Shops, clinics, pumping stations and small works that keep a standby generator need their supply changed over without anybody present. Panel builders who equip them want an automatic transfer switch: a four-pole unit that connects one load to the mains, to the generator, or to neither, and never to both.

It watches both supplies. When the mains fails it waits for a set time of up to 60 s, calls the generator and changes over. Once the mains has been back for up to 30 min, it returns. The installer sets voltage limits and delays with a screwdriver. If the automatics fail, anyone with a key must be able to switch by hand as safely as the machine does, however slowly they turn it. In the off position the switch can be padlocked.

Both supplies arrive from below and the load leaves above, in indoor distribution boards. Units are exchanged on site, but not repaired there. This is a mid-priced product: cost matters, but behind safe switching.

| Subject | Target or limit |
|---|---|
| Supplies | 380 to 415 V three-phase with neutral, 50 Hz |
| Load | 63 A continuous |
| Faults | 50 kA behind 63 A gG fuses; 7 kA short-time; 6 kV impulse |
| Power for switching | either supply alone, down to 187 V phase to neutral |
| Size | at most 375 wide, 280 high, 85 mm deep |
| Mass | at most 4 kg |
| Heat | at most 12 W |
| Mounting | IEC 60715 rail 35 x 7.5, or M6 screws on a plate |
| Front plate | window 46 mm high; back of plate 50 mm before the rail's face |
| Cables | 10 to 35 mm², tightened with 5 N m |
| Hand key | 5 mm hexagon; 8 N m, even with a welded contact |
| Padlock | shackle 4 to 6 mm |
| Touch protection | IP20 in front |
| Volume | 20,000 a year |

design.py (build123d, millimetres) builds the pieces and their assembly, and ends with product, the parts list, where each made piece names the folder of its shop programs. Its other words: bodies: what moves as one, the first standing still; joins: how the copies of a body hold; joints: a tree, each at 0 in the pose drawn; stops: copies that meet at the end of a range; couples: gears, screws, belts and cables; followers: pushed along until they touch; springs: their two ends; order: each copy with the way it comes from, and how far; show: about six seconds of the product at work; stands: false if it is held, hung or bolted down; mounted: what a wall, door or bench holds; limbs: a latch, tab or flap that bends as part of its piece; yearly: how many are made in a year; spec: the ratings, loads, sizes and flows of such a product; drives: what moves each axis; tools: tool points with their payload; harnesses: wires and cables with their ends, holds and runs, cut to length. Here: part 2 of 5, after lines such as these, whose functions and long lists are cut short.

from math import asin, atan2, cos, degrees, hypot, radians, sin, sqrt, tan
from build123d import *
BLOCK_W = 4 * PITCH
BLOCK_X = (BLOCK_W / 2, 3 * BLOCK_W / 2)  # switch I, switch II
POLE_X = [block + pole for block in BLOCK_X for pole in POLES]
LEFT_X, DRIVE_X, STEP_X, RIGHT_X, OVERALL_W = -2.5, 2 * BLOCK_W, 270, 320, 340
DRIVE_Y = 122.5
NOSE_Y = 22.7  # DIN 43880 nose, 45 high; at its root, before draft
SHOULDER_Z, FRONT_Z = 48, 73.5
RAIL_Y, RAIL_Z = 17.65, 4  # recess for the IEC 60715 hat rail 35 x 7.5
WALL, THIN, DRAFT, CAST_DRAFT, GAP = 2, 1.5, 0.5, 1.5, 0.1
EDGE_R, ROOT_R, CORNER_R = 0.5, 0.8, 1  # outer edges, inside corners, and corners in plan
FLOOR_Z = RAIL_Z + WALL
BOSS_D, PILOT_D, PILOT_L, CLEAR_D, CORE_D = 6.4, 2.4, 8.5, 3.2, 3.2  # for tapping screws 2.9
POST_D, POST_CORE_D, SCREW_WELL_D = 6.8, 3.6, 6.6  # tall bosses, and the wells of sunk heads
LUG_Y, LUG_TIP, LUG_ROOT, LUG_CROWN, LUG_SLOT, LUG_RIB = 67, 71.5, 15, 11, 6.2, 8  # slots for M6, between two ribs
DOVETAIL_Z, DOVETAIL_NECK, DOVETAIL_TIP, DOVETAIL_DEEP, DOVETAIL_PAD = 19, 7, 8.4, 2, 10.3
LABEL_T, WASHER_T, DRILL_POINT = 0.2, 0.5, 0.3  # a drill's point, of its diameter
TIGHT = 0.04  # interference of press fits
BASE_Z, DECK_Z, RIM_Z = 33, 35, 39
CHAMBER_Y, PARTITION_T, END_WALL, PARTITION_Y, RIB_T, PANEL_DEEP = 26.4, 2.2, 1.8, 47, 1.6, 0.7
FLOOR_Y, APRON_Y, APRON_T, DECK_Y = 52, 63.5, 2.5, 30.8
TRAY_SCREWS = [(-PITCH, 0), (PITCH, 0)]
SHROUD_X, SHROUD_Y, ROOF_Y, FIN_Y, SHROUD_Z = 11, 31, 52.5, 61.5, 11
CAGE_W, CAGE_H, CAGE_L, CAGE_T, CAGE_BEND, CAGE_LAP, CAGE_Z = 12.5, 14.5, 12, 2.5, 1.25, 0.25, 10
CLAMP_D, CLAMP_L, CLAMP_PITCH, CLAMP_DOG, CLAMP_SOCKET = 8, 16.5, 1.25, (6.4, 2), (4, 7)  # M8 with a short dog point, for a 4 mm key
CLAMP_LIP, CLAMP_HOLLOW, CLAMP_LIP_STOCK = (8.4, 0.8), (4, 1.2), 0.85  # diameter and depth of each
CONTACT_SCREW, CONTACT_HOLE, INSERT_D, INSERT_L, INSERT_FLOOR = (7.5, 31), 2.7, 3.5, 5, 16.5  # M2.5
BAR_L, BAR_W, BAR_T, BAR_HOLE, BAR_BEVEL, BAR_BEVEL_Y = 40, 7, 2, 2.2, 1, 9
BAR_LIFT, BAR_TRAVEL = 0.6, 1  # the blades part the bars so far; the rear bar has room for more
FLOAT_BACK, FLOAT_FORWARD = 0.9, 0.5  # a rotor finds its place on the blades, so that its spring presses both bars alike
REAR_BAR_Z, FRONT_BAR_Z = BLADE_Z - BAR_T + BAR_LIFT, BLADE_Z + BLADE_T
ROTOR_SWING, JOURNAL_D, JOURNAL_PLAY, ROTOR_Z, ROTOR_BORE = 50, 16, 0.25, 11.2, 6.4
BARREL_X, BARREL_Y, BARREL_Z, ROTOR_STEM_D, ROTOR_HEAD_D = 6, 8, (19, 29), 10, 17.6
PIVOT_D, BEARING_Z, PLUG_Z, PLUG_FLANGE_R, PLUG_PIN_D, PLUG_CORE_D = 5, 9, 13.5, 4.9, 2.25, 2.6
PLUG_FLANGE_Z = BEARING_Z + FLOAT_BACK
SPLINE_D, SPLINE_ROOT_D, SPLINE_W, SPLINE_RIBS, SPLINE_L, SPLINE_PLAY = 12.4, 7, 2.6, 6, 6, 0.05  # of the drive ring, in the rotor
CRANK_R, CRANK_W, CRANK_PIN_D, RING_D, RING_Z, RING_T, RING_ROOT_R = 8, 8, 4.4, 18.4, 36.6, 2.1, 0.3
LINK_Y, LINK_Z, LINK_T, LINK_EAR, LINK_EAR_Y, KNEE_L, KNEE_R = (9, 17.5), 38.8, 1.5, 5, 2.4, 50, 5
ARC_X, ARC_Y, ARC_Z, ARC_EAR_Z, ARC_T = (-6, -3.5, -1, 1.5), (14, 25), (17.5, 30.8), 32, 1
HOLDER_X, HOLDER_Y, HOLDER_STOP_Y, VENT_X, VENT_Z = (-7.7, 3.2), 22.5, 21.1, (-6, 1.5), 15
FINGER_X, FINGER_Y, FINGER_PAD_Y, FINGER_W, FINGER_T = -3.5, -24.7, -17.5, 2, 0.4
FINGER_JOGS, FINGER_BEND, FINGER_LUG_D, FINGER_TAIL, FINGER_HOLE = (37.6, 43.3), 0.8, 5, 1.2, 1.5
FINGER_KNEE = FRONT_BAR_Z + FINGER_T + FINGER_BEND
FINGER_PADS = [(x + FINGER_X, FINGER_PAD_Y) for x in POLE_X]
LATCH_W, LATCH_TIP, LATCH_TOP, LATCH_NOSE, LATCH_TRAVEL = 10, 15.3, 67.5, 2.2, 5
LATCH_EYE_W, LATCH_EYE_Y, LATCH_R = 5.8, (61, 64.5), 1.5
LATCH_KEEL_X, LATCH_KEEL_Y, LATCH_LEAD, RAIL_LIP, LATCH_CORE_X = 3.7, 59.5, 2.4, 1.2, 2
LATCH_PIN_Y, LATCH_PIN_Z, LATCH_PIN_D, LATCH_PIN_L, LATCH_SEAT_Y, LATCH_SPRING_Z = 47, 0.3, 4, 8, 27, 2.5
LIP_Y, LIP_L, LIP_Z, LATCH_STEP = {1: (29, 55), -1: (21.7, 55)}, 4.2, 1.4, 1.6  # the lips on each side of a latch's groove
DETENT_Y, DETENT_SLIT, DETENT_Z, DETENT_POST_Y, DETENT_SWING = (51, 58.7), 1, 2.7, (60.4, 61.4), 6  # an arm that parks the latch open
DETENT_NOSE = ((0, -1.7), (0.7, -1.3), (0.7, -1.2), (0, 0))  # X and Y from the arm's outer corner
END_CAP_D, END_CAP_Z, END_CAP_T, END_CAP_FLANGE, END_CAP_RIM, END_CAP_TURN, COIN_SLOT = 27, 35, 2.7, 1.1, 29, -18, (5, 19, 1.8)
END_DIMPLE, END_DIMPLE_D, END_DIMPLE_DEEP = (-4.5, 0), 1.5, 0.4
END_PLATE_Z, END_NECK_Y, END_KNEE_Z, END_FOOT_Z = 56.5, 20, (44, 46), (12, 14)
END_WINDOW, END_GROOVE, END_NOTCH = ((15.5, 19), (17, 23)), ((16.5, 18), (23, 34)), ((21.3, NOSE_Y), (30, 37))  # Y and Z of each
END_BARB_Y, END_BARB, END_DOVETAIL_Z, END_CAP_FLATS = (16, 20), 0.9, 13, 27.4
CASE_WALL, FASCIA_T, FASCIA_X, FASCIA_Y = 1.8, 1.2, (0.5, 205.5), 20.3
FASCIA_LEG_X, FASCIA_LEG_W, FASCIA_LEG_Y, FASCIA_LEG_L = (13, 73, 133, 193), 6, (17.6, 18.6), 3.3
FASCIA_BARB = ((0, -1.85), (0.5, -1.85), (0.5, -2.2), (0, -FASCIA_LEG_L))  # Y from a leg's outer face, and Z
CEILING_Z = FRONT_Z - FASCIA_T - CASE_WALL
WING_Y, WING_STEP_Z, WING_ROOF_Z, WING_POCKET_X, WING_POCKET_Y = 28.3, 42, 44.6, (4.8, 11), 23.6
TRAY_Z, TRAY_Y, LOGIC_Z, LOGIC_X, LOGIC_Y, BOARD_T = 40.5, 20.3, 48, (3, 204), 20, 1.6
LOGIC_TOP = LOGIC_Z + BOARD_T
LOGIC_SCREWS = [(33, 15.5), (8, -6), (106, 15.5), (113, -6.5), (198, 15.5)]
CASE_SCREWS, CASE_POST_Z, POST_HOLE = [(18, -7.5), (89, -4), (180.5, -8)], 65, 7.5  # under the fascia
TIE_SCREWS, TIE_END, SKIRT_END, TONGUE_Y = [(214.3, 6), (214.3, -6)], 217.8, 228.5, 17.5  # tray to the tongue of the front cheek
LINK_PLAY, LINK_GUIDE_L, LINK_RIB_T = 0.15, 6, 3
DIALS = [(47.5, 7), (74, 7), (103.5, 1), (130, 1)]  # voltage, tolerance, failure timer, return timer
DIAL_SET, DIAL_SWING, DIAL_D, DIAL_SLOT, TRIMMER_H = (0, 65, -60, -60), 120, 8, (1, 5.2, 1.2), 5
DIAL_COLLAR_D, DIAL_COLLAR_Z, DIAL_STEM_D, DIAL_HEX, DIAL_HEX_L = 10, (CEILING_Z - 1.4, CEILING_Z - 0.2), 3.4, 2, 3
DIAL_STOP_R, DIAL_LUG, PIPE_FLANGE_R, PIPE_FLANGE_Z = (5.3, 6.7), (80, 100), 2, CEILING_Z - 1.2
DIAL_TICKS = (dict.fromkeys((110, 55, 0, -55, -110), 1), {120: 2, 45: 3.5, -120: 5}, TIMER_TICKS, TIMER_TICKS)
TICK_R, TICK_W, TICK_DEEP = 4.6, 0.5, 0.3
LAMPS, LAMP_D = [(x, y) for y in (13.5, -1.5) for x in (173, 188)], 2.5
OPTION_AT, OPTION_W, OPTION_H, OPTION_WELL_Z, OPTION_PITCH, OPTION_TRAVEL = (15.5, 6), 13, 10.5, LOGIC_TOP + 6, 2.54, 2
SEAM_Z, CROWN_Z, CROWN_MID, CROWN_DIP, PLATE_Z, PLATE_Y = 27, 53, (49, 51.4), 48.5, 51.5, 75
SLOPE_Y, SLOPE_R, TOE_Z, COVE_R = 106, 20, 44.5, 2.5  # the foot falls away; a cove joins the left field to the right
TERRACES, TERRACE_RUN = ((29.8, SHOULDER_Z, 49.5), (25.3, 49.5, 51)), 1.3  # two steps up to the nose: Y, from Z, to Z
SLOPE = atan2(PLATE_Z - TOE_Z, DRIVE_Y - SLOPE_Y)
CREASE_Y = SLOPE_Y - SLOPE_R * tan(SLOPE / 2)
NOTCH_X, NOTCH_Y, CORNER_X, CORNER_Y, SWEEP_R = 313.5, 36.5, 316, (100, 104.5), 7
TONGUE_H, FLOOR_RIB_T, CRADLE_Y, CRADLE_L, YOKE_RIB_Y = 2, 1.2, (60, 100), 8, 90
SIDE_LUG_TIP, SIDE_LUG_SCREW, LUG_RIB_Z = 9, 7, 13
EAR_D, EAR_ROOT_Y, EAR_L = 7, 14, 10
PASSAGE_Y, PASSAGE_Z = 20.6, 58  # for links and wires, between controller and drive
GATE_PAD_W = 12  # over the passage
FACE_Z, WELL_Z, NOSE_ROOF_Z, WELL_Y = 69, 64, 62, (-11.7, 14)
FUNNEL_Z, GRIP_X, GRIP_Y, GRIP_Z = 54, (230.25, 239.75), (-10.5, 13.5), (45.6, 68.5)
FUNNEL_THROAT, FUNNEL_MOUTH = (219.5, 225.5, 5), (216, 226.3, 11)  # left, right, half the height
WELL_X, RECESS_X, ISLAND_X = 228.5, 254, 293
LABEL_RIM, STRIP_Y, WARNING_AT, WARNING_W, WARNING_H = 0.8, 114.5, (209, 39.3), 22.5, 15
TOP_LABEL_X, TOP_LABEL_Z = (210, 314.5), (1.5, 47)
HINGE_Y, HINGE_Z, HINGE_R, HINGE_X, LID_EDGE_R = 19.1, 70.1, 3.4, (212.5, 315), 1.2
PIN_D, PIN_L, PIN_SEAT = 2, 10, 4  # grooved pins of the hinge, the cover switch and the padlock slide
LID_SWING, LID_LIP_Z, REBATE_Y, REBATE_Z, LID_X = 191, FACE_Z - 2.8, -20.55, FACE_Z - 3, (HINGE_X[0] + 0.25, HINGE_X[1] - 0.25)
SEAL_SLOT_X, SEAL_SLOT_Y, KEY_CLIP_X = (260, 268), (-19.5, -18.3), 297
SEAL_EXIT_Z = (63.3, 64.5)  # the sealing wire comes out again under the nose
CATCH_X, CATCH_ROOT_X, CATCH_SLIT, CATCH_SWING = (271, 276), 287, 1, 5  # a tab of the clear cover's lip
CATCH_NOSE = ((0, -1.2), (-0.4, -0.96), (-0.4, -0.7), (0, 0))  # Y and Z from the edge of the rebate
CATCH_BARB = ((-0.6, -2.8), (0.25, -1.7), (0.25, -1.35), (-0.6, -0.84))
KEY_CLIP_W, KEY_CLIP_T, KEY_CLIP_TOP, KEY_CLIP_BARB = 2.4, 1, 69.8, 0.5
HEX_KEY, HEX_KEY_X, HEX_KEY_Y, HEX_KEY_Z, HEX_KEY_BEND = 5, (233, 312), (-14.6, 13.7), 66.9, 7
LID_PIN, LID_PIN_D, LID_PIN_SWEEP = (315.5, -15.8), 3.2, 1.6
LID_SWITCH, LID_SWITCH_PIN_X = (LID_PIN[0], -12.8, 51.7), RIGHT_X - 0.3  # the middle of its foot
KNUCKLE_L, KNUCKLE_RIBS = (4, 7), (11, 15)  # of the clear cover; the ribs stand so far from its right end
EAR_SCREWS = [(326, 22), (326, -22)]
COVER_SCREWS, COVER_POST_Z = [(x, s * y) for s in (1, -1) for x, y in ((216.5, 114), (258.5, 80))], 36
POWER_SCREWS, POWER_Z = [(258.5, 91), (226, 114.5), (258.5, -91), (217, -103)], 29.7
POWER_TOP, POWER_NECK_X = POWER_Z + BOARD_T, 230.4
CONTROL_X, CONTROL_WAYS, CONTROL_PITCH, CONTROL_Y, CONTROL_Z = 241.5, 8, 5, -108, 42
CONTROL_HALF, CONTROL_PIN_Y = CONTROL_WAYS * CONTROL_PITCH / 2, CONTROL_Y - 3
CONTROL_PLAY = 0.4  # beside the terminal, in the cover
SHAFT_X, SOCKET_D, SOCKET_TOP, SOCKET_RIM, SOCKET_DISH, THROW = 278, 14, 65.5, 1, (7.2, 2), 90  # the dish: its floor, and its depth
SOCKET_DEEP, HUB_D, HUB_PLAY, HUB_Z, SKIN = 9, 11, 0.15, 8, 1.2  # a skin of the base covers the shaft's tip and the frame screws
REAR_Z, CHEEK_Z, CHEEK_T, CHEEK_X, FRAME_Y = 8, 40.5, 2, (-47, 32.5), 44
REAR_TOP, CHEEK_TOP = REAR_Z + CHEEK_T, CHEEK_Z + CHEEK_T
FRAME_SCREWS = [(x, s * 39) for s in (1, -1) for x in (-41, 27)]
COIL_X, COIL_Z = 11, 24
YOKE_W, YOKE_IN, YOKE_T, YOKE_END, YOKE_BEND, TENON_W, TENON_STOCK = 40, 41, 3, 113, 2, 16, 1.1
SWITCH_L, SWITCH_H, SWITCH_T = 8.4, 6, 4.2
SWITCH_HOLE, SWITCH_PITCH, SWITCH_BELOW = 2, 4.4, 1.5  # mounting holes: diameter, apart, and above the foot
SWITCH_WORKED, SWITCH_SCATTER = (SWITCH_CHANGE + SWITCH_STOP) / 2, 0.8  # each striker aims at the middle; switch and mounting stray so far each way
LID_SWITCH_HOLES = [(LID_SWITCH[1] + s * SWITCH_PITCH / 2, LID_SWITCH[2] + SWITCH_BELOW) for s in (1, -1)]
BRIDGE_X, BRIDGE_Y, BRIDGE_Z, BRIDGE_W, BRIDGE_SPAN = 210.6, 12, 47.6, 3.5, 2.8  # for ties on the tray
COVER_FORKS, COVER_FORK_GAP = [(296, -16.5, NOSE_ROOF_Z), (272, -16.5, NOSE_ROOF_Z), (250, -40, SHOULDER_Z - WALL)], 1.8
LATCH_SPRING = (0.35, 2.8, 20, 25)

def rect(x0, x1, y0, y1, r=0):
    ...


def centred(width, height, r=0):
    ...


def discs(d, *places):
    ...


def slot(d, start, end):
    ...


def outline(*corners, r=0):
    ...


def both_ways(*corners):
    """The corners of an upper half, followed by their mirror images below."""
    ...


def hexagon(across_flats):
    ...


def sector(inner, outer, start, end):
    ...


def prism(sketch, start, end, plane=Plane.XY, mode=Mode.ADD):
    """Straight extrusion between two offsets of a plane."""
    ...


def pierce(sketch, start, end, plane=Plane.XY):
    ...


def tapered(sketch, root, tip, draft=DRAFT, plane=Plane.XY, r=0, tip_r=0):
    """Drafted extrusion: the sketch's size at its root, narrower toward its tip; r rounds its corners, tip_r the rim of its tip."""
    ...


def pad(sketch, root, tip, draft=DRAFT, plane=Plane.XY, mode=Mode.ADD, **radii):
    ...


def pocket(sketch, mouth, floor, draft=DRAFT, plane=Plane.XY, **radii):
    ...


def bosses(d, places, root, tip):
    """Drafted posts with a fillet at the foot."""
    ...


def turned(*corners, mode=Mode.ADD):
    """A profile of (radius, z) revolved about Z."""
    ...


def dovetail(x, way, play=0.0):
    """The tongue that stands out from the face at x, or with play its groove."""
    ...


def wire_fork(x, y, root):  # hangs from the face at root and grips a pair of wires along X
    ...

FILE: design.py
def make_cage():  # rising clamp, folded with a double roof for the thread, and hardened for the screw's 3 kN
    x, roof, bend = CAGE_W / 2, CAGE_T + CAGE_H, CAGE_BEND
    lap, flat = roof + CAGE_T + CAGE_LAP, x - bend
    with BuildPart() as cage:
        with BuildSketch(Plane.XZ):
            add(rect(-flat, flat, roof, roof + CAGE_T))
            add(rect(-x - CAGE_T, -x, CAGE_T + bend, roof - bend))
            add(rect(-flat, flat, 0, CAGE_T))
            add(rect(x, x + CAGE_T, CAGE_T + bend, lap - bend))
            add(rect(-x - bend, flat, lap, lap + CAGE_T))
            for centre, start in (((-flat, roof - bend), 90), ((-flat, CAGE_T + bend), 180), ((flat, CAGE_T + bend), 270), ((flat, lap - bend), 0)):
                with Locations(centre):
                    add(sector(bend, bend + CAGE_T, start, start + 90))
        extrude(amount=CAGE_L / 2, both=True)
        pierce(discs(CLAMP_D), roof, lap + CAGE_T)  # M8, four turns
    return cage.part


def terminal_screw_profile(d, flared):
    r, dog, lip, hollow = d / 2, CLAMP_DOG[0] / 2, CLAMP_LIP[0] / 2, CLAMP_HOLLOW[0] / 2
    tip, shoulder, back, floor = -CLAMP_L, CLAMP_DOG[1] - CLAMP_L, CLAMP_LIP[1] - CLAMP_L, CLAMP_HOLLOW[1] - CLAMP_L
    end = (((hollow, tip + EDGE_R), (hollow + EDGE_R, tip), (lip, tip), (lip, back), (dog, back)) if flared
           else ((hollow, tip - CLAMP_LIP_STOCK), (dog, tip - CLAMP_LIP_STOCK)))
    return (0, floor), (hollow, floor), *end, (dog, shoulder), (r, shoulder), (r, 0), (0, 0)


def make_terminal_screw(flared=True):  # its hollow dog is flared on an anvil inside the cage
    key, deep = CLAMP_SOCKET
    with BuildPart() as screw:
        turned(*terminal_screw_profile(CLAMP_D, flared))
        pierce(hexagon(key + GAP / 4), -deep, 0)
    return screw.part


def make_contact_bar():
    with BuildPart() as bar:
        with BuildSketch():
            SlotOverall(BAR_L, BAR_W, rotation=90)
            Circle(BAR_HOLE / 2, mode=Mode.SUBTRACT)
        extrude(amount=BAR_T)
        with PolarLocations(0, 2):  # entry bevels on the face that meets the blades
            for s in (1, -1):
                edge = s * BAR_W / 2
                pierce(outline((edge, BAR_T), (edge - s * BAR_BEVEL, BAR_T), (edge, BAR_T - BAR_BEVEL)), BAR_BEVEL_Y, BAR_L / 2, Plane.XZ)
    return bar.part


def bar_windows(side):
    """One side's half of the rotor's two windows; the rear bar has room to lift."""
    x = BAR_W / 2 + 0.15
    return [tapered(rect(-x, x, z - room, z + BAR_T + 0.07), -side * (BARREL_Y + GAP), 0, plane=Plane.XZ)
            for z, room in ((REAR_BAR_Z, BAR_TRAVEL + GAP), (FRONT_BAR_Z, 0.17))]


def spline(root, length, play=0.0):
    with BuildPart() as ribs:
        pad(discs(SPLINE_ROOT_D + 2 * play), root, root - length, CAST_DRAFT)
        with PolarLocations(0, SPLINE_RIBS // 2, angular_range=180):
            pad(centred(SPLINE_W + 2 * play, SPLINE_D + 2 * play), root, root - length, CAST_DRAFT, r=ROOT_R)
    return ribs.part


def make_rotor():
    (rear, front), shoulder = BARREL_Z, BASE_Z - FLOAT_FORWARD
    with BuildPart() as rotor:
        pad(rect(-BARREL_X, BARREL_X, -BARREL_Y, BARREL_Y), front, rear, r=WALL)
        pad(discs(ROTOR_STEM_D), rear, ROTOR_Z)
        pad(discs(ROTOR_HEAD_D), front, shoulder)
        prism(discs(JOURNAL_D), shoulder, RING_Z - FLOAT_FORWARD - RING_ROOT_R / 2)
        add(spline(RING_Z, SPLINE_L + FLOAT_FORWARD, SPLINE_PLAY), mode=Mode.SUBTRACT)
        pierce(discs(ROTOR_BORE), ROTOR_Z, PLUG_Z)
        pocket(discs(ROTOR_BORE), PLUG_Z, REAR_BAR_Z)
        pierce(discs(BAR_HOLE), REAR_BAR_Z, FRONT_BAR_Z)
        for s in (1, -1):
            add(bar_windows(s), mode=Mode.SUBTRACT)
    return rotor.part


def make_rotor_plug():  # rear pivot, spring seat and the pin that locates both bars
    foot, flange, seat = FLOOR_Z + FLOAT_BACK + GAP, PLUG_FLANGE_Z, ROTOR_BORE / 2 + TIGHT
    with BuildPart() as plug:
        turned((0, foot), (PIVOT_D / 2, foot), (PIVOT_D / 2, flange), (PLUG_FLANGE_R, flange), (PLUG_FLANGE_R, ROTOR_Z), (seat, ROTOR_Z),
               (seat, PLUG_Z), (0, PLUG_Z))
        chamfer(plug.edges().filter_by(GeomType.CIRCLE).group_by(Axis.Z)[-1], 0.2)
        pad(discs(PLUG_PIN_D), PLUG_Z, FRONT_BAR_Z + BAR_T - 2 * GAP)
        pocket(discs(PLUG_CORE_D), foot, PLUG_Z - THIN, 2 * DRAFT)
    return plug.part


def make_arc_plate():  # its ear stands behind a rib of the deck
    (near, far), (back, front), notch, ear = ARC_Y, ARC_Z, BAR_L / 2 + 1, ARC_EAR_Z
    low, high = REAR_BAR_Z - 1.1, FRONT_BAR_Z + BAR_T + 0.8
    with BuildPart() as plate:
        prism(outline((near, back), (far, back), (far, ear), (HOLDER_Y, ear), (HOLDER_Y, front), (near, front), (near, high), (notch, high), (notch, low),
                      (near, low), r=0.5), -ARC_T / 2, ARC_T / 2, Plane.YZ)
    return plate.part


def make_chute_holder():
    (left, right), back, top = HOLDER_X, CHAMBER_Y - GAP, BASE_Z - GAP
    with BuildPart() as holder:
        pad(rect(left, right, FLOOR_Z, top), -back, -HOLDER_Y, plane=Plane.XZ)
        pocket(rect(*VENT_X, 0, VENT_Z), -HOLDER_Y, -back, plane=Plane.XZ)
        pad(rect(*VENT_X, VENT_Z, top), -back, -back - WALL, plane=Plane.XZ)
        pocket(rect(VENT_X[0] + THIN, VENT_X[1] - THIN, VENT_Z + THIN, top - THIN, 0.5), -back - WALL, -back, plane=Plane.XZ)
        with Locations(*[(x, 0) for x in ARC_X]):
            pierce(rect((TIGHT - ARC_T) / 2, (ARC_T - TIGHT) / 2, ARC_Z[0], ARC_EAR_Z), -ARC_Y[1], -HOLDER_Y, Plane.XZ)
    return holder.part


def make_drive_ring():  # the rotor floats on its spline
    with BuildPart() as ring:
        pad(slot(CRANK_W, (0, 0), (0, CRANK_R)), 0, RING_T, CAST_DRAFT)
        pad(discs(RING_D), 0, RING_T, CAST_DRAFT)
        pad(discs(CRANK_PIN_D, (0, CRANK_R)), RING_T, LINK_Z + LINK_T - RING_Z, CAST_DRAFT)
        fillet(root_of(ring, CRANK_PIN_D, RING_T), GAP)
        add(spline(0, SPLINE_L))
        fillet(ring.edges(Select.LAST).group_by(Axis.Z)[-1], RING_ROOT_R)
        pocket(discs(POST_CORE_D), RING_T, THIN - SPLINE_L, 2 * CAST_DRAFT, tip_r=EDGE_R)
    return ring.part


def make_rail_latch():
    x, back, front, spring = LATCH_W / 2, 2 * GAP, RAIL_Z - 2 * GAP, LATCH_SPRING[1] / 2 + GAP / 2
    (root, end), slit = DETENT_Y, LATCH_KEEL_X - DETENT_SLIT
    with BuildPart() as latch:
        prism(rect(-x, x, LATCH_TIP, LATCH_TOP, LATCH_R), LATCH_STEP, front)
        prism(rect(-LATCH_KEEL_X, LATCH_KEEL_X, LATCH_TIP, LATCH_KEEL_Y), back, LATCH_STEP)
        pierce(rect(-LATCH_EYE_W / 2, LATCH_EYE_W / 2, *LATCH_EYE_Y, EDGE_R), back, front)
        # Nose behind the lip of the IEC 60715 rail, with its lead-in
        pierce(rect(-x, x, 0, RAIL_Y + GAP), RAIL_Z - RAIL_LIP, front)
        pierce(outline((LATCH_TIP, back), (LATCH_TIP + LATCH_LEAD, back), (LATCH_TIP, LATCH_NOSE)), -x, x, Plane.YZ)
        pocket(slot(LATCH_PIN_D + JOURNAL_PLAY, (0, LATCH_PIN_Y - LATCH_TRAVEL + GAP), (0, LATCH_PIN_Y - GAP)), front, back)
        pierce(rect(-spring - GAP, spring + GAP, LATCH_SEAT_Y, LATCH_PIN_Y - LATCH_TRAVEL), LATCH_SPRING_Z - spring, front)
        pierce(rect(-LATCH_CORE_X, LATCH_CORE_X, RAIL_Y + 2.5, LATCH_SEAT_Y - WALL, EDGE_R), LATCH_STEP, front)  # coring
        pierce(rect(-LATCH_CORE_X, slit - THIN, root, LATCH_KEEL_Y - WALL, EDGE_R), LATCH_STEP, front)
        # Pulled right out, the nose of this arm drops behind a post of the base; a push on the eye frees it
        pocket(rect(slit, LATCH_KEEL_X, root, end + DETENT_SLIT) + rect(slit, x + 1, end, end + DETENT_SLIT), front, back)
        pierce(rect(slit, x, root, end + DETENT_SLIT), back, LATCH_STEP)
        with Locations((x, end)):
            prism(outline(*DETENT_NOSE), DETENT_Z, front)
    return latch.part


def end_plate_outline(play=0.0):
    """Seen from the side, as (Y, Z)."""
    y, neck, (knee, throat), (sole, foot) = NOSE_Y - 2 * GAP, END_NECK_Y + play, END_KNEE_Z, END_FOOT_Z
    half = (y, foot), (y, knee + play), (neck, throat + play), (neck, END_PLATE_Z + play)
    with BuildSketch() as sketch:
        with BuildLine():
            Polyline(*half, *[(-across, z) for across, z in half[::-1]])
            ThreePointArc((-y, foot), (0, sole), (y, foot))
        make_face()
    return sketch.sketch


def cap_flange(play=0.0):  # two flats keep the cap from turning
    return discs(END_CAP_RIM + play) & centred(2 * END_CAP_RIM, END_CAP_FLATS + play)


def make_end_plate():
    catch = BASE_Z + GAP / 2
    with BuildPart() as plate:
        prism(end_plate_outline(), LEFT_X, -GAP, Plane.YZ)
        pierce(discs(END_CAP_D + 3 * GAP, (0, END_CAP_Z)), LEFT_X, 0, Plane.YZ)
        pierce(Location((0, END_CAP_Z), 90 - END_CAP_TURN) * cap_flange(3 * GAP), -END_CAP_FLANGE, 0, Plane.YZ)
        pad(dovetail(-GAP, 1, -GAP), DOVETAIL_Z, END_DOVETAIL_Z)
        for s in (1, -1):
            for ((near, far), z), floor in ((END_WINDOW, 0), (END_GROOVE, LEFT_X + 0.6), (END_NOTCH, 0)):
                pierce(rect(s * near, s * far, *z), LEFT_X, floor, Plane.YZ)
            prism(outline((-GAP, catch), (END_BARB, catch), (END_BARB, BASE_Z + 0.6), (-GAP, DECK_Z + 1)),
                  s * END_BARB_Y[0], s * END_BARB_Y[1], Plane.XZ)  # barb over the base's wall
    return plate.part


def make_end_cap():
    wide, long, deep = COIN_SLOT
    with BuildPart() as cap:
        prism(cap_flange(), 0, END_CAP_FLANGE)
        prism(discs(END_CAP_D), END_CAP_FLANGE, END_CAP_T)
        chamfer(cap.edges().group_by(Axis.Z)[-1], 0.3)
        pierce(centred(wide, long), END_CAP_T - deep, END_CAP_T)
        pierce(discs(END_DIMPLE_D, END_DIMPLE), END_CAP_T - END_DIMPLE_DEEP, END_CAP_T)
    return cap.part


# ==== Controller


def under_bridge(side):
    x, y, w = BRIDGE_SPAN / 2, side * BRIDGE_Y, BRIDGE_W / 2 + 0.2
    return tapered(rect(BRIDGE_X - x, BRIDGE_X + x, y - w, y + w), TRAY_Z, BRIDGE_Z - THIN)


def make_tray():  # ties both blocks to the drive, and guides the links
    top, skirt, (inner, outer) = TRAY_Z + THIN, TONGUE_Y + 2 * GAP, (LINK_Y[0] - LINK_PLAY, LINK_Y[1] + LINK_PLAY)
    fixings = [(block + x, y) for block in BLOCK_X for x, y in TRAY_SCREWS]
    with BuildPart() as tray:
        prism(rect(1, DRIVE_X + WALL, -TRAY_Y, TRAY_Y, CORNER_R), TRAY_Z, top)
        # The tie plate is a channel over the cheek's tongue: its skirts keep the wires off the steel's edges
        with BuildSketch(Plane.YZ.offset(DRIVE_X)) as channel:
            add(rect(-skirt - THIN, skirt + THIN, TRAY_Z, CHEEK_TOP + THIN))
            fillet(channel.vertices().group_by(Axis.Y)[-1], CORNER_R)
        extrude(amount=TIE_END - DRIVE_X)
        pierce(rect(DRIVE_X + WALL, TIE_END, -skirt, skirt), TRAY_Z, CHEEK_TOP)
        for s in (1, -1):
            prism(rect(DRIVE_X + WALL, SKIRT_END, s * skirt, s * (skirt + THIN), EDGE_R), TRAY_Z, CHEEK_TOP + EDGE_R)
            prism(rect(LOGIC_X[0], DRIVE_X - 1, s * outer, s * (outer + THIN)), LINK_Z, TRAY_Z)
            with Locations((BLOCK_W, 0)):
                prism(rect(-LINK_GUIDE_L / 2, LINK_GUIDE_L / 2, s * (inner - FLOOR_RIB_T), s * inner), LINK_Z + GAP, TRAY_Z)
            pad(rect(DRIVE_X, 2 * BRIDGE_X - DRIVE_X, s * BRIDGE_Y - BRIDGE_W / 2, s * BRIDGE_Y + BRIDGE_W / 2), CHEEK_TOP + THIN, BRIDGE_Z)
            add(under_bridge(s), mode=Mode.SUBTRACT)
        bosses(BOSS_D, LOGIC_SCREWS, top, LOGIC_Z)
        pocket(discs(PILOT_D, *LOGIC_SCREWS), LOGIC_Z, TRAY_Z + 0.6)
        bosses(POST_D, CASE_SCREWS, top, CASE_POST_Z)
        pocket(discs(PILOT_D, *CASE_SCREWS), CASE_POST_Z, CASE_POST_Z - PILOT_L)
        pocket(discs(POST_CORE_D, *CASE_SCREWS), TRAY_Z, CASE_POST_Z - PILOT_L - THIN)
        pierce(discs(CLEAR_D, *fixings, *TIE_SCREWS), TRAY_Z, LOGIC_Z)
    return tray.part


def option_window(grow=0.0):
    x, y = OPTION_AT
    return rect(x - OPTION_W / 2 - grow, x + OPTION_W / 2 + grow, y - OPTION_H / 2 - grow, y + OPTION_H / 2 + grow)


def case_outline():
    return rect(LEFT_X, DRIVE_X - GAP, -NOSE_Y, NOSE_Y, ROOT_R)


def make_controller_case():
    right, inner, wing = DRIVE_X - GAP, NOSE_Y - CASE_WALL, SHROUD_X - GAP
    with BuildPart() as case:
        pad(case_outline(), RIM_Z, FRONT_Z, tip_r=0.4)
        for s in (1, -1):
            prism(rect(0.4, right - 0.3, s * (inner + 1), s * DECK_Y), RIM_Z, RIM_Z + THIN)
            with Locations(*[(x, 0) for x in POLE_X]):  # a ribbed wing over each pole
                pad(rect(-wing, wing, s * (inner + 1), s * WING_Y), RIM_Z, SHOULDER_Z)
                pad(rect(-wing, wing, s * (WING_Y - 1), s * DECK_Y), RIM_Z, WING_STEP_Z)
                pocket(rect(THIN - wing, wing - THIN, s * (inner - 1), s * (WING_Y - THIN)), RIM_Z, WING_ROOF_Z)
                for side in (1, -1):
                    pierce(rect(side * WING_POCKET_X[0], side * WING_POCKET_X[1], s * WING_POCKET_Y, s * (WING_Y - THIN)), SHOULDER_Z - WALL, SHOULDER_Z)
        pocket(rect(LEFT_X + CASE_WALL, right - CASE_WALL, -inner, inner), RIM_Z, CEILING_Z, tip_r=ROOT_R)
        pierce(end_plate_outline(0.15), LEFT_X - 1, GAP, Plane.YZ)
        pierce(rect(LEFT_X - 1, GAP, -DECK_Y, DECK_Y), RIM_Z, END_KNEE_Z[0] + 0.15)
        pocket(rect(right - 2 * WALL, right + 1, -PASSAGE_Y - GAP, PASSAGE_Y + GAP), RIM_Z, PASSAGE_Z)
        pierce(rect(FASCIA_X[0] - GAP, FASCIA_X[1] + GAP, -FASCIA_Y - GAP, FASCIA_Y + GAP, EDGE_R), FRONT_Z - FASCIA_T, FRONT_Z)
        pad(option_window(1.4), CEILING_Z, OPTION_WELL_Z)
        pocket(option_window(), FRONT_Z, LOGIC_TOP)
        pad(discs(BOSS_D + 2 * THIN, *CASE_SCREWS), CEILING_Z, CASE_POST_Z)
        pocket(discs(BOSS_D, *CASE_SCREWS), FRONT_Z, CASE_POST_Z + WALL)
        pierce(discs(CLEAR_D, *CASE_SCREWS), CASE_POST_Z, FRONT_Z)
        with Locations(*DIALS):
            pierce(discs(DIAL_D), CEILING_Z, FRONT_Z)
            prism(sector(*DIAL_STOP_R, DIAL_LUG[1] + DIAL_SWING, DIAL_LUG[0] + 360 - DIAL_SWING), CEILING_Z - THIN, CEILING_Z)  # end stop
        pierce(discs(LAMP_D + GAP, *LAMPS), CEILING_Z, FRONT_Z)
        with Locations(*[(x, 0) for x in FASCIA_LEG_X]), PolarLocations(0, 2):
            pierce(rect(-FASCIA_LEG_W / 2 - 0.3, FASCIA_LEG_W / 2 + 0.3, FASCIA_LEG_Y[0] - 0.8, FASCIA_LEG_Y[1] + GAP), CEILING_Z, FRONT_Z)
    return case.part


def make_fascia():  # snaps in over the case's screws, and comes out when it is bowed at the option window
    with BuildPart() as leg:
        prism(rect(*FASCIA_LEG_Y, -FASCIA_LEG_L, 0), -FASCIA_LEG_W / 2, FASCIA_LEG_W / 2, Plane.YZ)
        with Locations((0, FASCIA_LEG_Y[1])):
            prism(outline(*FASCIA_BARB), -FASCIA_LEG_W / 2, FASCIA_LEG_W / 2, Plane.YZ)
    with BuildPart() as fascia:
        prism(rect(*FASCIA_X, -FASCIA_Y, FASCIA_Y, EDGE_R), 0, FASCIA_T)
        with Locations(*[(x, 0) for x in FASCIA_LEG_X]), PolarLocations(0, 2):
            add(leg.part)
        pierce(option_window(), 0, FASCIA_T)
        pierce(discs(DIAL_D, *DIALS), 0, FASCIA_T)
        pierce(discs(LAMP_D + 2 * GAP, *LAMPS), 0, FASCIA_T)
        with BuildSketch(Plane.XY.offset(FASCIA_T)):  # scale ticks
            for place, ticks in zip(DIALS, DIAL_TICKS):
                for angle, length in ticks.items():
                    with Locations(Location(place, angle)), Locations((0, TICK_R + length / 2)):
                        Rectangle(TICK_W, length)
        extrude(amount=-TICK_DEEP, mode=Mode.SUBTRACT)
    return fascia.part


def make_dial():
    top, (under, collar), foot, (wide, long, deep) = FRONT_Z - 0.5, DIAL_COLLAR_Z, LOGIC_TOP + TRIMMER_H, DIAL_SLOT
    with BuildPart() as dial:
        prism(discs(DIAL_D - 3 * GAP), collar, top)
        chamfer(dial.edges().group_by(Axis.Z)[-1], EDGE_R)
        prism(discs(DIAL_COLLAR_D), under, collar)
        prism(sector(DIAL_D / 2, DIAL_STOP_R[1] - GAP, *DIAL_LUG), under, collar)  # stop lug
        pad(discs(DIAL_STEM_D), under, foot)
        prism(hexagon(DIAL_HEX + TIGHT), foot - DIAL_HEX_L, foot)
        pierce(centred(wide, long), top - deep, top)
    return dial.part


def make_light_pipe():
    r, foot = LAMP_D / 2, LOGIC_TOP + 1.5
    with BuildPart() as pipe:
        turned((0, foot), (r - 0.1, foot), (r + 0.1, PIPE_FLANGE_Z), (PIPE_FLANGE_R, PIPE_FLANGE_Z), (PIPE_FLANGE_R, CEILING_Z),
               (r, CEILING_Z), (r, FRONT_Z), (0, FRONT_Z))
    return pipe.part


def make_logic_board():
    with BuildPart() as board:
        prism(rect(*LOGIC_X, -LOGIC_Y, LOGIC_Y, CORNER_R), 0, BOARD_T)
        pierce(discs(CLEAR_D, *LOGIC_SCREWS), 0, BOARD_T)
        pierce(discs(POST_HOLE, *CASE_SCREWS), 0, BOARD_T)
        pierce(discs(FINGER_HOLE, *FINGER_PADS), 0, BOARD_T)
    return board.part


def finger_lug():
    """Seen from the front, from the end of the bend."""
    eye = (-CONTACT_SCREW[0] - FINGER_X, -CONTACT_SCREW[1])
    return discs(FINGER_LUG_D, eye) + rect(eye[0], -FINGER_T / 2 - FINGER_BEND, eye[1] - FINGER_W / 2, eye[1] + FINGER_W / 2) - discs(CONTACT_HOLE, eye)


def make_sensing_finger():  # its lug lies under the contact screw, outside the arc chamber; its shoulders bear on the board
    w, t, tail, (low, high), top = FINGER_W / 2, FINGER_T / 2, FINGER_TAIL / 2, FINGER_JOGS, LOGIC_TOP + 1.5
    foot, stem, pin = -CONTACT_SCREW[1], FINGER_Y, FINGER_PAD_Y
    inner, outer = [((foot + s * w, FINGER_KNEE), (foot + s * w, low - s * w), (stem + s * w, low - s * w), (stem + s * w, high - s * w),
                     (pin + s * w, high - s * w), (pin + s * w, LOGIC_Z), (pin + s * tail, LOGIC_Z), (pin + s * tail, top)) for s in (1, -1)]
    with BuildPart() as finger:
        with BuildSketch(Plane.YZ) as strip:
            add(outline(*inner, *outer[::-1]))
            fillet(strip.vertices().filter_by_position(Axis.Y, low - FINGER_W, high + FINGER_W), 0.5)
        extrude(amount=t, both=True)
        with BuildSketch(Plane.XZ.offset(-foot)), Locations((-FINGER_BEND - t, FINGER_KNEE)):
            add(sector(FINGER_BEND, FINGER_BEND + FINGER_T, -90, 0))
        extrude(amount=w, both=True)
        prism(finger_lug(), FRONT_BAR_Z, FRONT_BAR_Z + FINGER_T)
    return finger.part


# ==== Drive housing


def drive_outline(inset=0.0):
    i, (knee, waist) = inset, CORNER_Y
    with BuildSketch() as plan:
        add(outline(*both_ways((DRIVE_X + GAP + i, DRIVE_Y - i), (CORNER_X - i, DRIVE_Y - i), (CORNER_X - i, waist - 0.4 * i),
                               (RIGHT_X - i, knee - 0.4 * i), (RIGHT_X - i, NOTCH_Y + i), (NOTCH_X - i, NOTCH_Y + i),
                               (NOTCH_X - i, NOSE_Y - i), (RIGHT_X - i, NOSE_Y - i))))
        fillet([corner for corner in plan.vertices() if not knee + 1 < abs(corner.Y) < waist + 1], CORNER_R)
        fillet([plan.vertices().sort_by_distance((CORNER_X - i, s * waist))[0] for s in (1, -1)], SWEEP_R + i)
    return plan.sketch


def ears():
    """Beside the nose, on both halves of the housing."""
    with BuildSketch() as sketch:
        for (x, y), s in zip(EAR_SCREWS, (1, -1)):
            add(discs(EAR_D, (x, y)))
            add(outline((RIGHT_X - 0.5, y), (x, y), (x + 1.5, y - s * 3), (RIGHT_X - 0.5, s * EAR_ROOT_Y)))
    return sketch.sketch


def side_lug():  # for an M6 screw, braced against the wall
    root, tip = RIGHT_X - 1, LEFT_X + OVERALL_W
    with BuildPart() as lug:
        with BuildSketch() as foot:
            add(outline(*both_ways((root, LUG_ROOT), (tip, SIDE_LUG_TIP))))
            fillet(foot.vertices().group_by(Axis.X)[-1], 2)
            add(slot(LUG_SLOT, (tip - SIDE_LUG_SCREW, 0), (tip, 0)), mode=Mode.SUBTRACT)
        extrude(amount=APRON_T)
        with GridLocations(0, 2 * LUG_RIB, 1, 2):
            pad(rect(root, tip - WALL, -THIN / 2, THIN / 2), APRON_T, LUG_RIB_Z)
        pierce(outline((RIGHT_X + 1, LUG_RIB_Z), (tip, LUG_RIB_Z), (tip, APRON_T)), -LUG_ROOT, LUG_ROOT, Plane.XZ)
        pad(rect(root, RIGHT_X + 0.25, -LUG_ROOT, LUG_ROOT), 0, SEAM_Z)
    return lug.part

def make_drive_base():
    frame, left, right, end = [(SHAFT_X + x, y) for x, y in FRAME_SCREWS], DRIVE_X + THIN, RIGHT_X - THIN, DRIVE_Y - THIN
    ((near_x, frame_y), (far_x, _)), (corner, middle), rib = frame[:2], COVER_SCREWS[:2], FLOOR_RIB_T / 2
    with BuildPart() as base:
        pad(drive_outline(), SEAM_Z, 0, tip_r=EDGE_R)
        prism(drive_outline((WALL + GAP) / 2), SEAM_Z, SEAM_Z + TONGUE_H)  # locates the cover, and lengthens the creepage path
        pocket(drive_outline(WALL), SEAM_Z + TONGUE_H, WALL, tip_r=EDGE_R)
        pad(rect(DRIVE_X + 1, RIGHT_X - 1, -RAIL_Y - WALL, RAIL_Y + WALL), WALL, FLOOR_Z)
        with GridLocations(0, 2 * LUG_Y, 1, 2):
            add(side_lug())
        prism(ears(), SEAM_Z - WALL, SEAM_Z)
        pad(discs(EAR_D, *EAR_SCREWS), SEAM_Z - WALL, SEAM_Z - EAR_L)
        for (x, y), s in zip(EAR_SCREWS, (1, -1)):
            pad(rect(RIGHT_X - 1, x - 2, y - s * THIN, y), SEAM_Z - WALL, SEAM_Z - EAR_L)
            # Ribs through the bosses, the corner post's tie to the wall, and the solenoid's cradle
            for x, reach in ((near_x, end), (middle[0], end), (far_x, frame_y)):
                pad(rect(x - rib, x + rib, s * (RAIL_Y + 1), s * reach), WALL, FLOOR_Z)
            for y, reach, top in ((frame_y, right, FLOOR_Z), (middle[1], middle[0], FLOOR_Z), (corner[1], corner[0], SEAM_Z - 1)):
                pad(rect(left, reach, s * y - rib, s * y + rib), WALL, top)
            with Locations(*[(SHAFT_X + COIL_X, s * y) for y in CRADLE_Y]), GridLocations(YOKE_IN, 0, 2, 1):
                prism(rect(-CRADLE_L / 2, CRADLE_L / 2, -rib, rib), WALL, COIL_Z - YOKE_W / 2)
        # The open recess goes straight over the IEC 60715 rail and rests on it; the left end lies behind the tongue of the latched block
        pocket(rect(DRIVE_X - 5, RIGHT_X + 1, -RAIL_Y - GAP / 2, RAIL_Y + GAP / 2), 0, RAIL_Z)
        pad(rect(DRIVE_X + 1, DRIVE_X + DOVETAIL_DEEP + WALL, -DOVETAIL_PAD - EDGE_R, DOVETAIL_PAD + EDGE_R), FLOOR_Z, SEAM_Z)
        pocket(dovetail(DRIVE_X - GAP, 1, 4 * GAP), SEAM_Z + TONGUE_H, FLOOR_Z)
        pierce(discs(HUB_D, (SHAFT_X, 0)), RAIL_Z + SKIN, FLOOR_Z)
        bosses(BOSS_D, frame, WALL, REAR_Z)
        pocket(discs(PILOT_D, *frame), REAR_Z, SKIN)
        bosses(POST_D, POWER_SCREWS, WALL, POWER_Z)
        pocket(discs(PILOT_D, *POWER_SCREWS), POWER_Z, POWER_Z - PILOT_L)
        pocket(discs(POST_CORE_D, *POWER_SCREWS), 0, POWER_Z - PILOT_L - THIN)
        bosses(SCREW_WELL_D + 2 * THIN, COVER_SCREWS, WALL, COVER_POST_Z)
        pocket(discs(SCREW_WELL_D, *COVER_SCREWS), 0, COVER_POST_Z - WALL)
        pierce(discs(CLEAR_D, *COVER_SCREWS), SEAM_Z, COVER_POST_Z)
        pocket(discs(PILOT_D, *EAR_SCREWS), SEAM_Z, SEAM_Z - PILOT_L)
        pad(rect(CONTROL_X - CONTROL_HALF, CONTROL_X + CONTROL_HALF, -DRIVE_Y, WALL - DRIVE_Y), SEAM_Z, POWER_TOP - 2 * GAP)
    return base.part


def over_right_field(i):
    """Seen from the side, as (Y, Z): what lies before the crown over each solenoid, its raised label plate, and the sloping foot."""
    nose, far, top, (mid_y, mid_z) = NOSE_Y - 0.3 - i, DRIVE_Y + 1, FRONT_Z + 1, CROWN_MID
    with BuildSketch() as air:
        for s in (1, -1):
            crown, dip, brow = (s * nose, CROWN_Z - i), (s * (PLATE_Y + i - 0.8), CROWN_DIP - i), (s * (PLATE_Y + i), PLATE_Z - i)
            plate = [(far, PLATE_Z - i)] if s > 0 else [(-SLOPE_Y, PLATE_Z - i), (-far, TOE_Z - tan(SLOPE) - i)]
            with BuildLine():
                ThreePointArc(crown, (s * mid_y, mid_z - i), dip)
                Polyline(dip, brow, *plate, (s * far, top), (s * (nose - 0.25), top), crown)
            make_face()
            fillet([air.vertices().sort_by_distance(corner)[0] for corner in (dip, brow)], ROOT_R)
        fillet(air.vertices().sort_by_distance(plate[0])[0], SLOPE_R - i)
    return air.sketch


def over_left_field(i):
    """What lies before the flat left field: it climbs to the nose in two steps, and to the right field in a cove."""
    nose, far, top, left, floor = NOSE_Y - 0.3 - i, DRIVE_Y + 1, CROWN_Z - i, DRIVE_X - 1, SHOULDER_Z - i
    steps = [corner for y, low, high in TERRACES for corner in ((y - i / 2, low - i), (y - i / 2 - TERRACE_RUN, high - i))]
    with BuildPart() as air:
        with BuildSketch(Plane.XZ) as across:
            add(outline((left, floor), (STEP_X + i, floor), (STEP_X + i + 0.4, top), (left, top)))
            fillet(across.vertices().sort_by_distance((STEP_X + i, floor))[0], COVE_R + i)
        extrude(amount=far, both=True)
        with BuildSketch(Plane.YZ) as ridge:
            half = [(far, floor - 1), (far, floor), *steps, (nose + GAP / 2, steps[-1][1]), (nose, top)]
            add(outline(*half, *[(-y, z) for y, z in half[::-1]]))
            fillet([ridge.vertices().sort_by_distance((s * y, z))[0] for y, z in steps for s in (1, -1)], ROOT_R)
        extrude(amount=RIGHT_X, mode=Mode.SUBTRACT)
    return air.part


def cover_body(inset):
    """The drive cover's outer form or, inset by the wall, the room inside it."""
    with BuildPart() as body:
        pad(drive_outline(inset), SEAM_Z, NOSE_ROOF_Z if inset else FRONT_Z)
        pierce(over_right_field(inset), DRIVE_X - 1, RIGHT_X + 1, Plane.YZ)
        add(over_left_field(inset), mode=Mode.SUBTRACT)
    return body.part


def funnel(grow):
    """The window through which the flag is read."""
    with BuildPart() as window:
        loft([Plane.XY.offset(z) * rect(left - grow, right + grow, -half - grow, half + grow)
              for z, (left, right, half) in ((FUNNEL_Z, FUNNEL_THROAT), (FACE_Z, FUNNEL_MOUTH))], ruled=True)
    return window.part


def padlock_way():
    return tapered(rect(GRIP_X[0] - 0.25, GRIP_X[1] + 0.25, GRIP_Y[0] - 0.25, GRIP_Y[1] + 0.25), FUNNEL_Z, WELL_Z)


def key_clip_window():
    y = HEX_KEY_Y[0] + HEX_KEY / 2
    return tapered(rect(KEY_CLIP_X - 1.3, KEY_CLIP_X + 1.3, y - 1.5, y + 0.15), NOSE_ROOF_Z, FACE_Z - 0.3)


def make_drive_cover():
    (low, high), key_low, key_right = WELL_Y, HEX_KEY_Y[0] - HEX_KEY / 2 - 0.15, HEX_KEY_X[1] + HEX_KEY / 2 + 0.3
    clip_left, clip_right, clip_y = KEY_CLIP_X - KEY_CLIP_W / 2, KEY_CLIP_X + KEY_CLIP_W / 2, HEX_KEY_Y[0] + HEX_KEY / 2
    island, (seat_x, seat_y, seat_z) = (ISLAND_X, HEX_KEY_X[1] - HEX_KEY / 2 - 0.3), LID_SWITCH
    inner_left, inner_right = DRIVE_X + WALL + 0.6, RIGHT_X - WALL - 0.4
    with BuildPart() as room:  # less the screw bosses, and a rib over each yoke
        add(cover_body(WALL))
        pocket(discs(BOSS_D, *COVER_SCREWS), SHOULDER_Z - 1, COVER_POST_Z)
        with GridLocations(0, 2 * YOKE_RIB_Y, 1, 2):
            pocket(rect(STEP_X - 2 * COVE_R, RIGHT_X, -FLOOR_RIB_T / 2, FLOOR_RIB_T / 2), PLATE_Z - 1, COIL_Z + YOKE_W / 2 + GAP)
    with BuildPart() as cover:
        add(cover_body(0))
        fillet([cover.edges().sort_by_distance((DRIVE_X, s * PLATE_Y, SHOULDER_Z))[0] for s in (1, -1)], EDGE_R)  # rim of the left field
        add(room.part, mode=Mode.SUBTRACT)
        pierce(drive_outline((WALL - GAP) / 2), SEAM_Z, SEAM_Z + TONGUE_H + 2 * GAP)  # for the base's tongue
        # Face of the nose, hinge trough between two knuckles, rebate for the clear cover's lip
        pocket(rect(DRIVE_X - 1, RIGHT_X + 1, -NOSE_Y - 1, high + 1), FRONT_Z, FACE_Z)
        pocket(rect(*HINGE_X, high, NOSE_Y + 1), FRONT_Z, FACE_Z)
        pierce(rect(HINGE_X[0] + 0.05, HINGE_X[1] - 0.05, high + 1.4, NOSE_Y + 1), REBATE_Z, FACE_Z)
        pierce(rect(DRIVE_X - 1, RIGHT_X + 1, -NOSE_Y - 1, REBATE_Y), REBATE_Z, FACE_Z)
        with Locations((0, REBATE_Y, FACE_Z)):
            prism(outline(*CATCH_NOSE), *CATCH_X, Plane.YZ)
            pierce(outline(CATCH_NOSE[0], (0.4, 2 * CATCH_NOSE[0][1] - CATCH_NOSE[1][1]), (0.4, REBATE_Z - FACE_Z), (0, REBATE_Z - FACE_Z)), *CATCH_X, Plane.YZ)
        pierce(discs(PIN_D, (HINGE_Y, HINGE_Z)), DRIVE_X, RIGHT_X, Plane.YZ)
        # Well for dial, padlock slide and key
        with BuildSketch(mode=Mode.PRIVATE) as well:
            add(rect(WELL_X, key_right, key_low, high))
            fillet(well.vertices().group_by(Axis.X)[-1].sort_by(Axis.Y)[0], HEX_KEY_BEND + 2.6)
        pocket(well.sketch, FACE_Z, WELL_Z)
        with BuildSketch(mode=Mode.PRIVATE) as block:
            add(rect(*island, low, high + 1))
            fillet(block.vertices().group_by(Axis.X)[-1].sort_by(Axis.Y)[0], HEX_KEY_BEND - 2.6)
        pad(block.sketch, WELL_Z, FACE_Z)
        pocket(rect(island[0] + WALL, island[1] - WALL, low + 4, high - 1, 1), NOSE_ROOF_Z, FACE_Z - WALL)
        pocket(rect(inner_left, WELL_X - WALL, REBATE_Y + 1.75, high - 0.6), NOSE_ROOF_Z, FACE_Z - WALL)
        # Coring under the hinge trough, and below the key
        pocket(rect(inner_left, inner_right, high + 1.8, NOSE_Y - 2.7), NOSE_ROOF_Z, REBATE_Z - WALL)
        for x in ((WELL_X, SEAL_SLOT_X[0] - WALL), (SEAL_SLOT_X[1] + WALL, island[1])):
            pocket(rect(*x, REBATE_Y + 0.45, key_low - THIN), NOSE_ROOF_Z, REBATE_Z - THIN)
        add(funnel(THIN))
        add(funnel(0), mode=Mode.SUBTRACT)
        pad(rect(WELL_X, RECESS_X + CASE_WALL, low - THIN, high + THIN), NOSE_ROOF_Z, FUNNEL_Z)
        pocket(rect(GRIP_X[1] - 1, RECESS_X, *GRIP_Y), WELL_Z, FUNNEL_Z + WALL, r=ROOT_R, tip_r=EDGE_R)  # finger recess
        add(padlock_way(), mode=Mode.SUBTRACT)
        # Clip for the key
        pocket(rect(clip_left - 1, clip_right + 1, clip_y, clip_y + KEY_CLIP_T + THIN), FACE_Z, WELL_Z)
        pad(rect(clip_left, clip_right, clip_y, clip_y + KEY_CLIP_T), WELL_Z, KEY_CLIP_TOP)
        add(key_clip_window(), mode=Mode.SUBTRACT)
        prism(outline((clip_y + 0.2, FACE_Z - 0.7), (clip_y - KEY_CLIP_BARB, FACE_Z - 0.3), (clip_y + 0.2, KEY_CLIP_TOP)),
              clip_left + GAP, clip_right - GAP, Plane.YZ)
        pocket(rect(*SEAL_SLOT_X, *SEAL_SLOT_Y), FACE_Z, SEAL_EXIT_Z[1])  # slot for a sealing wire
        pierce(rect(*SEAL_SLOT_X, -NOSE_Y, SEAL_SLOT_Y[1]), *SEAL_EXIT_Z)
        pierce(discs(SOCKET_D + 0.4, (SHAFT_X, 0)), NOSE_ROOF_Z, WELL_Z)
        with Locations((seat_x - SWITCH_T / 2 - GAP, seat_y)):  # the cover switch is pinned between this rib and the wall
            pad(rect(-CASE_WALL, 0, -SWITCH_L / 2, SWITCH_L / 2), NOSE_ROOF_Z, seat_z - 1)
        pierce(discs(PIN_D, *LID_SWITCH_HOLES), LID_SWITCH_PIN_X - PIN_L, RIGHT_X, Plane.YZ)
        pocket(slot(LID_PIN_D + 0.6, LID_PIN, (LID_PIN[0], LID_PIN[1] - LID_PIN_SWEEP)), FACE_Z, NOSE_ROOF_Z)
        pocket(rect(key_right + 1.2, inner_right - GAP, low, high - 0.6), NOSE_ROOF_Z, FACE_Z - WALL)  # coring
        # Ways for links and wires, and for the control terminal
        pocket(rect(DRIVE_X - 1, inner_left, -PASSAGE_Y, PASSAGE_Y), SEAM_Z, PASSAGE_Z)
        pad(rect(DRIVE_X + GAP, DRIVE_X + WALL, -GATE_PAD_W / 2, GATE_PAD_W / 2), PASSAGE_Z, PASSAGE_Z + WALL)
        with Locations((CONTROL_X, WALL / 2 - DRIVE_Y)):
            pocket(centred(2 * (CONTROL_HALF + CONTROL_PLAY), 2 * WALL), SEAM_Z, CONTROL_Z + 2 * GAP)
        pocket(discs(PILOT_D, *COVER_SCREWS), COVER_POST_Z, COVER_POST_Z + PILOT_L + 1)
        prism(ears(), SEAM_Z, SEAM_Z + WALL)
        pierce(discs(CLEAR_D, *EAR_SCREWS), SEAM_Z, SEAM_Z + WALL)
        for x, y, z in COVER_FORKS:
            wire_fork(x, y, z)
    return cover.part


def lid_outline():
    return rect(DRIVE_X + 0.5, RIGHT_X - 0.4, 0.2 - NOSE_Y, WELL_Y[1] - GAP)


def catch_window():
    """Over the barb of the clear cover."""
    return tapered(rect(CATCH_X[0] - CATCH_SLIT, CATCH_X[1] + CATCH_SLIT, REBATE_Y - 0.51, REBATE_Y + 0.6), FRONT_Z, FACE_Z + CATCH_BARB[2][1])


def make_clear_cover():
    under, bottom, (left, right) = FRONT_Z - THIN, 0.2 - NOSE_Y, LID_X
    knuckles = (left, left + KNUCKLE_L[0]), (right - KNUCKLE_L[1], right), *[(right - x, right - x + THIN) for x in KNUCKLE_RIBS]
    with BuildPart() as lid:
        with Locations((0, HINGE_Y, HINGE_Z)):
            prism(discs(2 * HINGE_R) + rect(-HINGE_R, 0, 0, HINGE_R), left, right, Plane.YZ)
        pad(Sketch() + [rect(*x, 0, 2 * NOSE_Y) for x in knuckles], FRONT_Z, REBATE_Z, mode=Mode.INTERSECT)
        with Locations((0, HINGE_Y, HINGE_Z)):
            prism(sector(HINGE_R - THIN, HINGE_R, 0, 90), left, right, Plane.YZ)
            for x in knuckles[:2]:
                pierce(discs(PIN_D + 0.2), *x, Plane.YZ)
        pad(lid_outline(), LID_LIP_Z, FRONT_Z)
        fillet(lid.edges().group_by(Axis.Z)[-1].sort_by(Axis.Y)[0], LID_EDGE_R)
        pocket(rect(DRIVE_X - 1, RIGHT_X + 1, bottom + THIN, WELL_Y[1] + 1), LID_LIP_Z, FACE_Z)
        pocket(rect(DRIVE_X + WALL, RIGHT_X - WALL, bottom + THIN + 0.03, WELL_Y[1] + 1), FACE_Z, under)
        prism(rect(left, right, WELL_Y[1] - 1, HINGE_Y), under, FRONT_Z)
        pierce(rect(*SEAL_SLOT_X, *SEAL_SLOT_Y), under, FRONT_Z)
        slit = rect(CATCH_X[0] - CATCH_SLIT, CATCH_X[0], -NOSE_Y, REBATE_Y)
        pocket(slit, LID_LIP_Z, under)
        pierce(slit + rect(CATCH_X[0], CATCH_ROOT_X, REBATE_Y - 0.45, REBATE_Y + 0.55, 0.4), under, FRONT_Z)
        add(catch_window(), mode=Mode.SUBTRACT)
        with Locations((0, REBATE_Y, FACE_Z)):
            prism(outline(*CATCH_BARB), CATCH_X[0] + 0.3, CATCH_X[1] - 0.3, Plane.YZ)
        pad(discs(LID_PIN_D, LID_PIN), under, LID_SWITCH[2] + SWITCH_BELOW + SWITCH_WORKED)  # works the cover switch
    return lid.part


def label(shape):
    with BuildPart() as film:
        prism(shape, 0, LABEL_T)
    return film.part


def make_top_label():
    return label(rect(*TOP_LABEL_X, *TOP_LABEL_Z, CORNER_R))


def label_outline(side, end, *rest):
    """Covers the raised plate, and follows the housing's right edge as far as the end; the rest are its other corners."""
    (knee, waist), left, right, narrow = CORNER_Y, STEP_X + LABEL_RIM, RIGHT_X - LABEL_RIM, CORNER_X - LABEL_RIM
    corners = (left, PLATE_Y + 1), (right, PLATE_Y + 1), (right, knee - 0.3), (narrow, waist - 0.3), (narrow, end), *rest
    with BuildSketch() as film:
        add(outline(*[(x, side * y) for x, y in corners]))
        fillet(film.vertices().sort_by_distance((narrow, side * waist))[1:], LABEL_RIM)
        fillet(film.vertices().sort_by_distance((narrow, side * waist))[0], SWEEP_R + LABEL_RIM)
    return film.sketch


def make_rating_label():
    top = DRIVE_Y - LABEL_RIM
    return label(label_outline(1, top, (STEP_X + LABEL_RIM, top)))


def wiring_outline(strip, foot):
    """With a strip to the left, over the control terminal."""
    left = DRIVE_X + GAP + LABEL_RIM
    return label_outline(-1, foot, (left, foot), (left, strip), (STEP_X + LABEL_RIM, strip))


def make_wiring_label():
    """One film runs from the lower plate down the sloping foot."""
    slope = degrees(SLOPE)
    with BuildPart() as film:
        prism(wiring_outline(STRIP_Y, DRIVE_Y - LABEL_RIM), SEAM_Z, FRONT_Z)
        with BuildSketch(Plane.YZ):
            add(rect(-CREASE_Y, 0, PLATE_Z, PLATE_Z + LABEL_T))
            with Locations(Location((-CREASE_Y, PLATE_Z - SLOPE_R), slope)):
                add(sector(SLOPE_R, SLOPE_R + LABEL_T, 90 - slope, 90))
                add(rect(-SLOPE_R, 0, SLOPE_R, SLOPE_R + LABEL_T))
        extrude(amount=RIGHT_X, mode=Mode.INTERSECT)
    return film.part
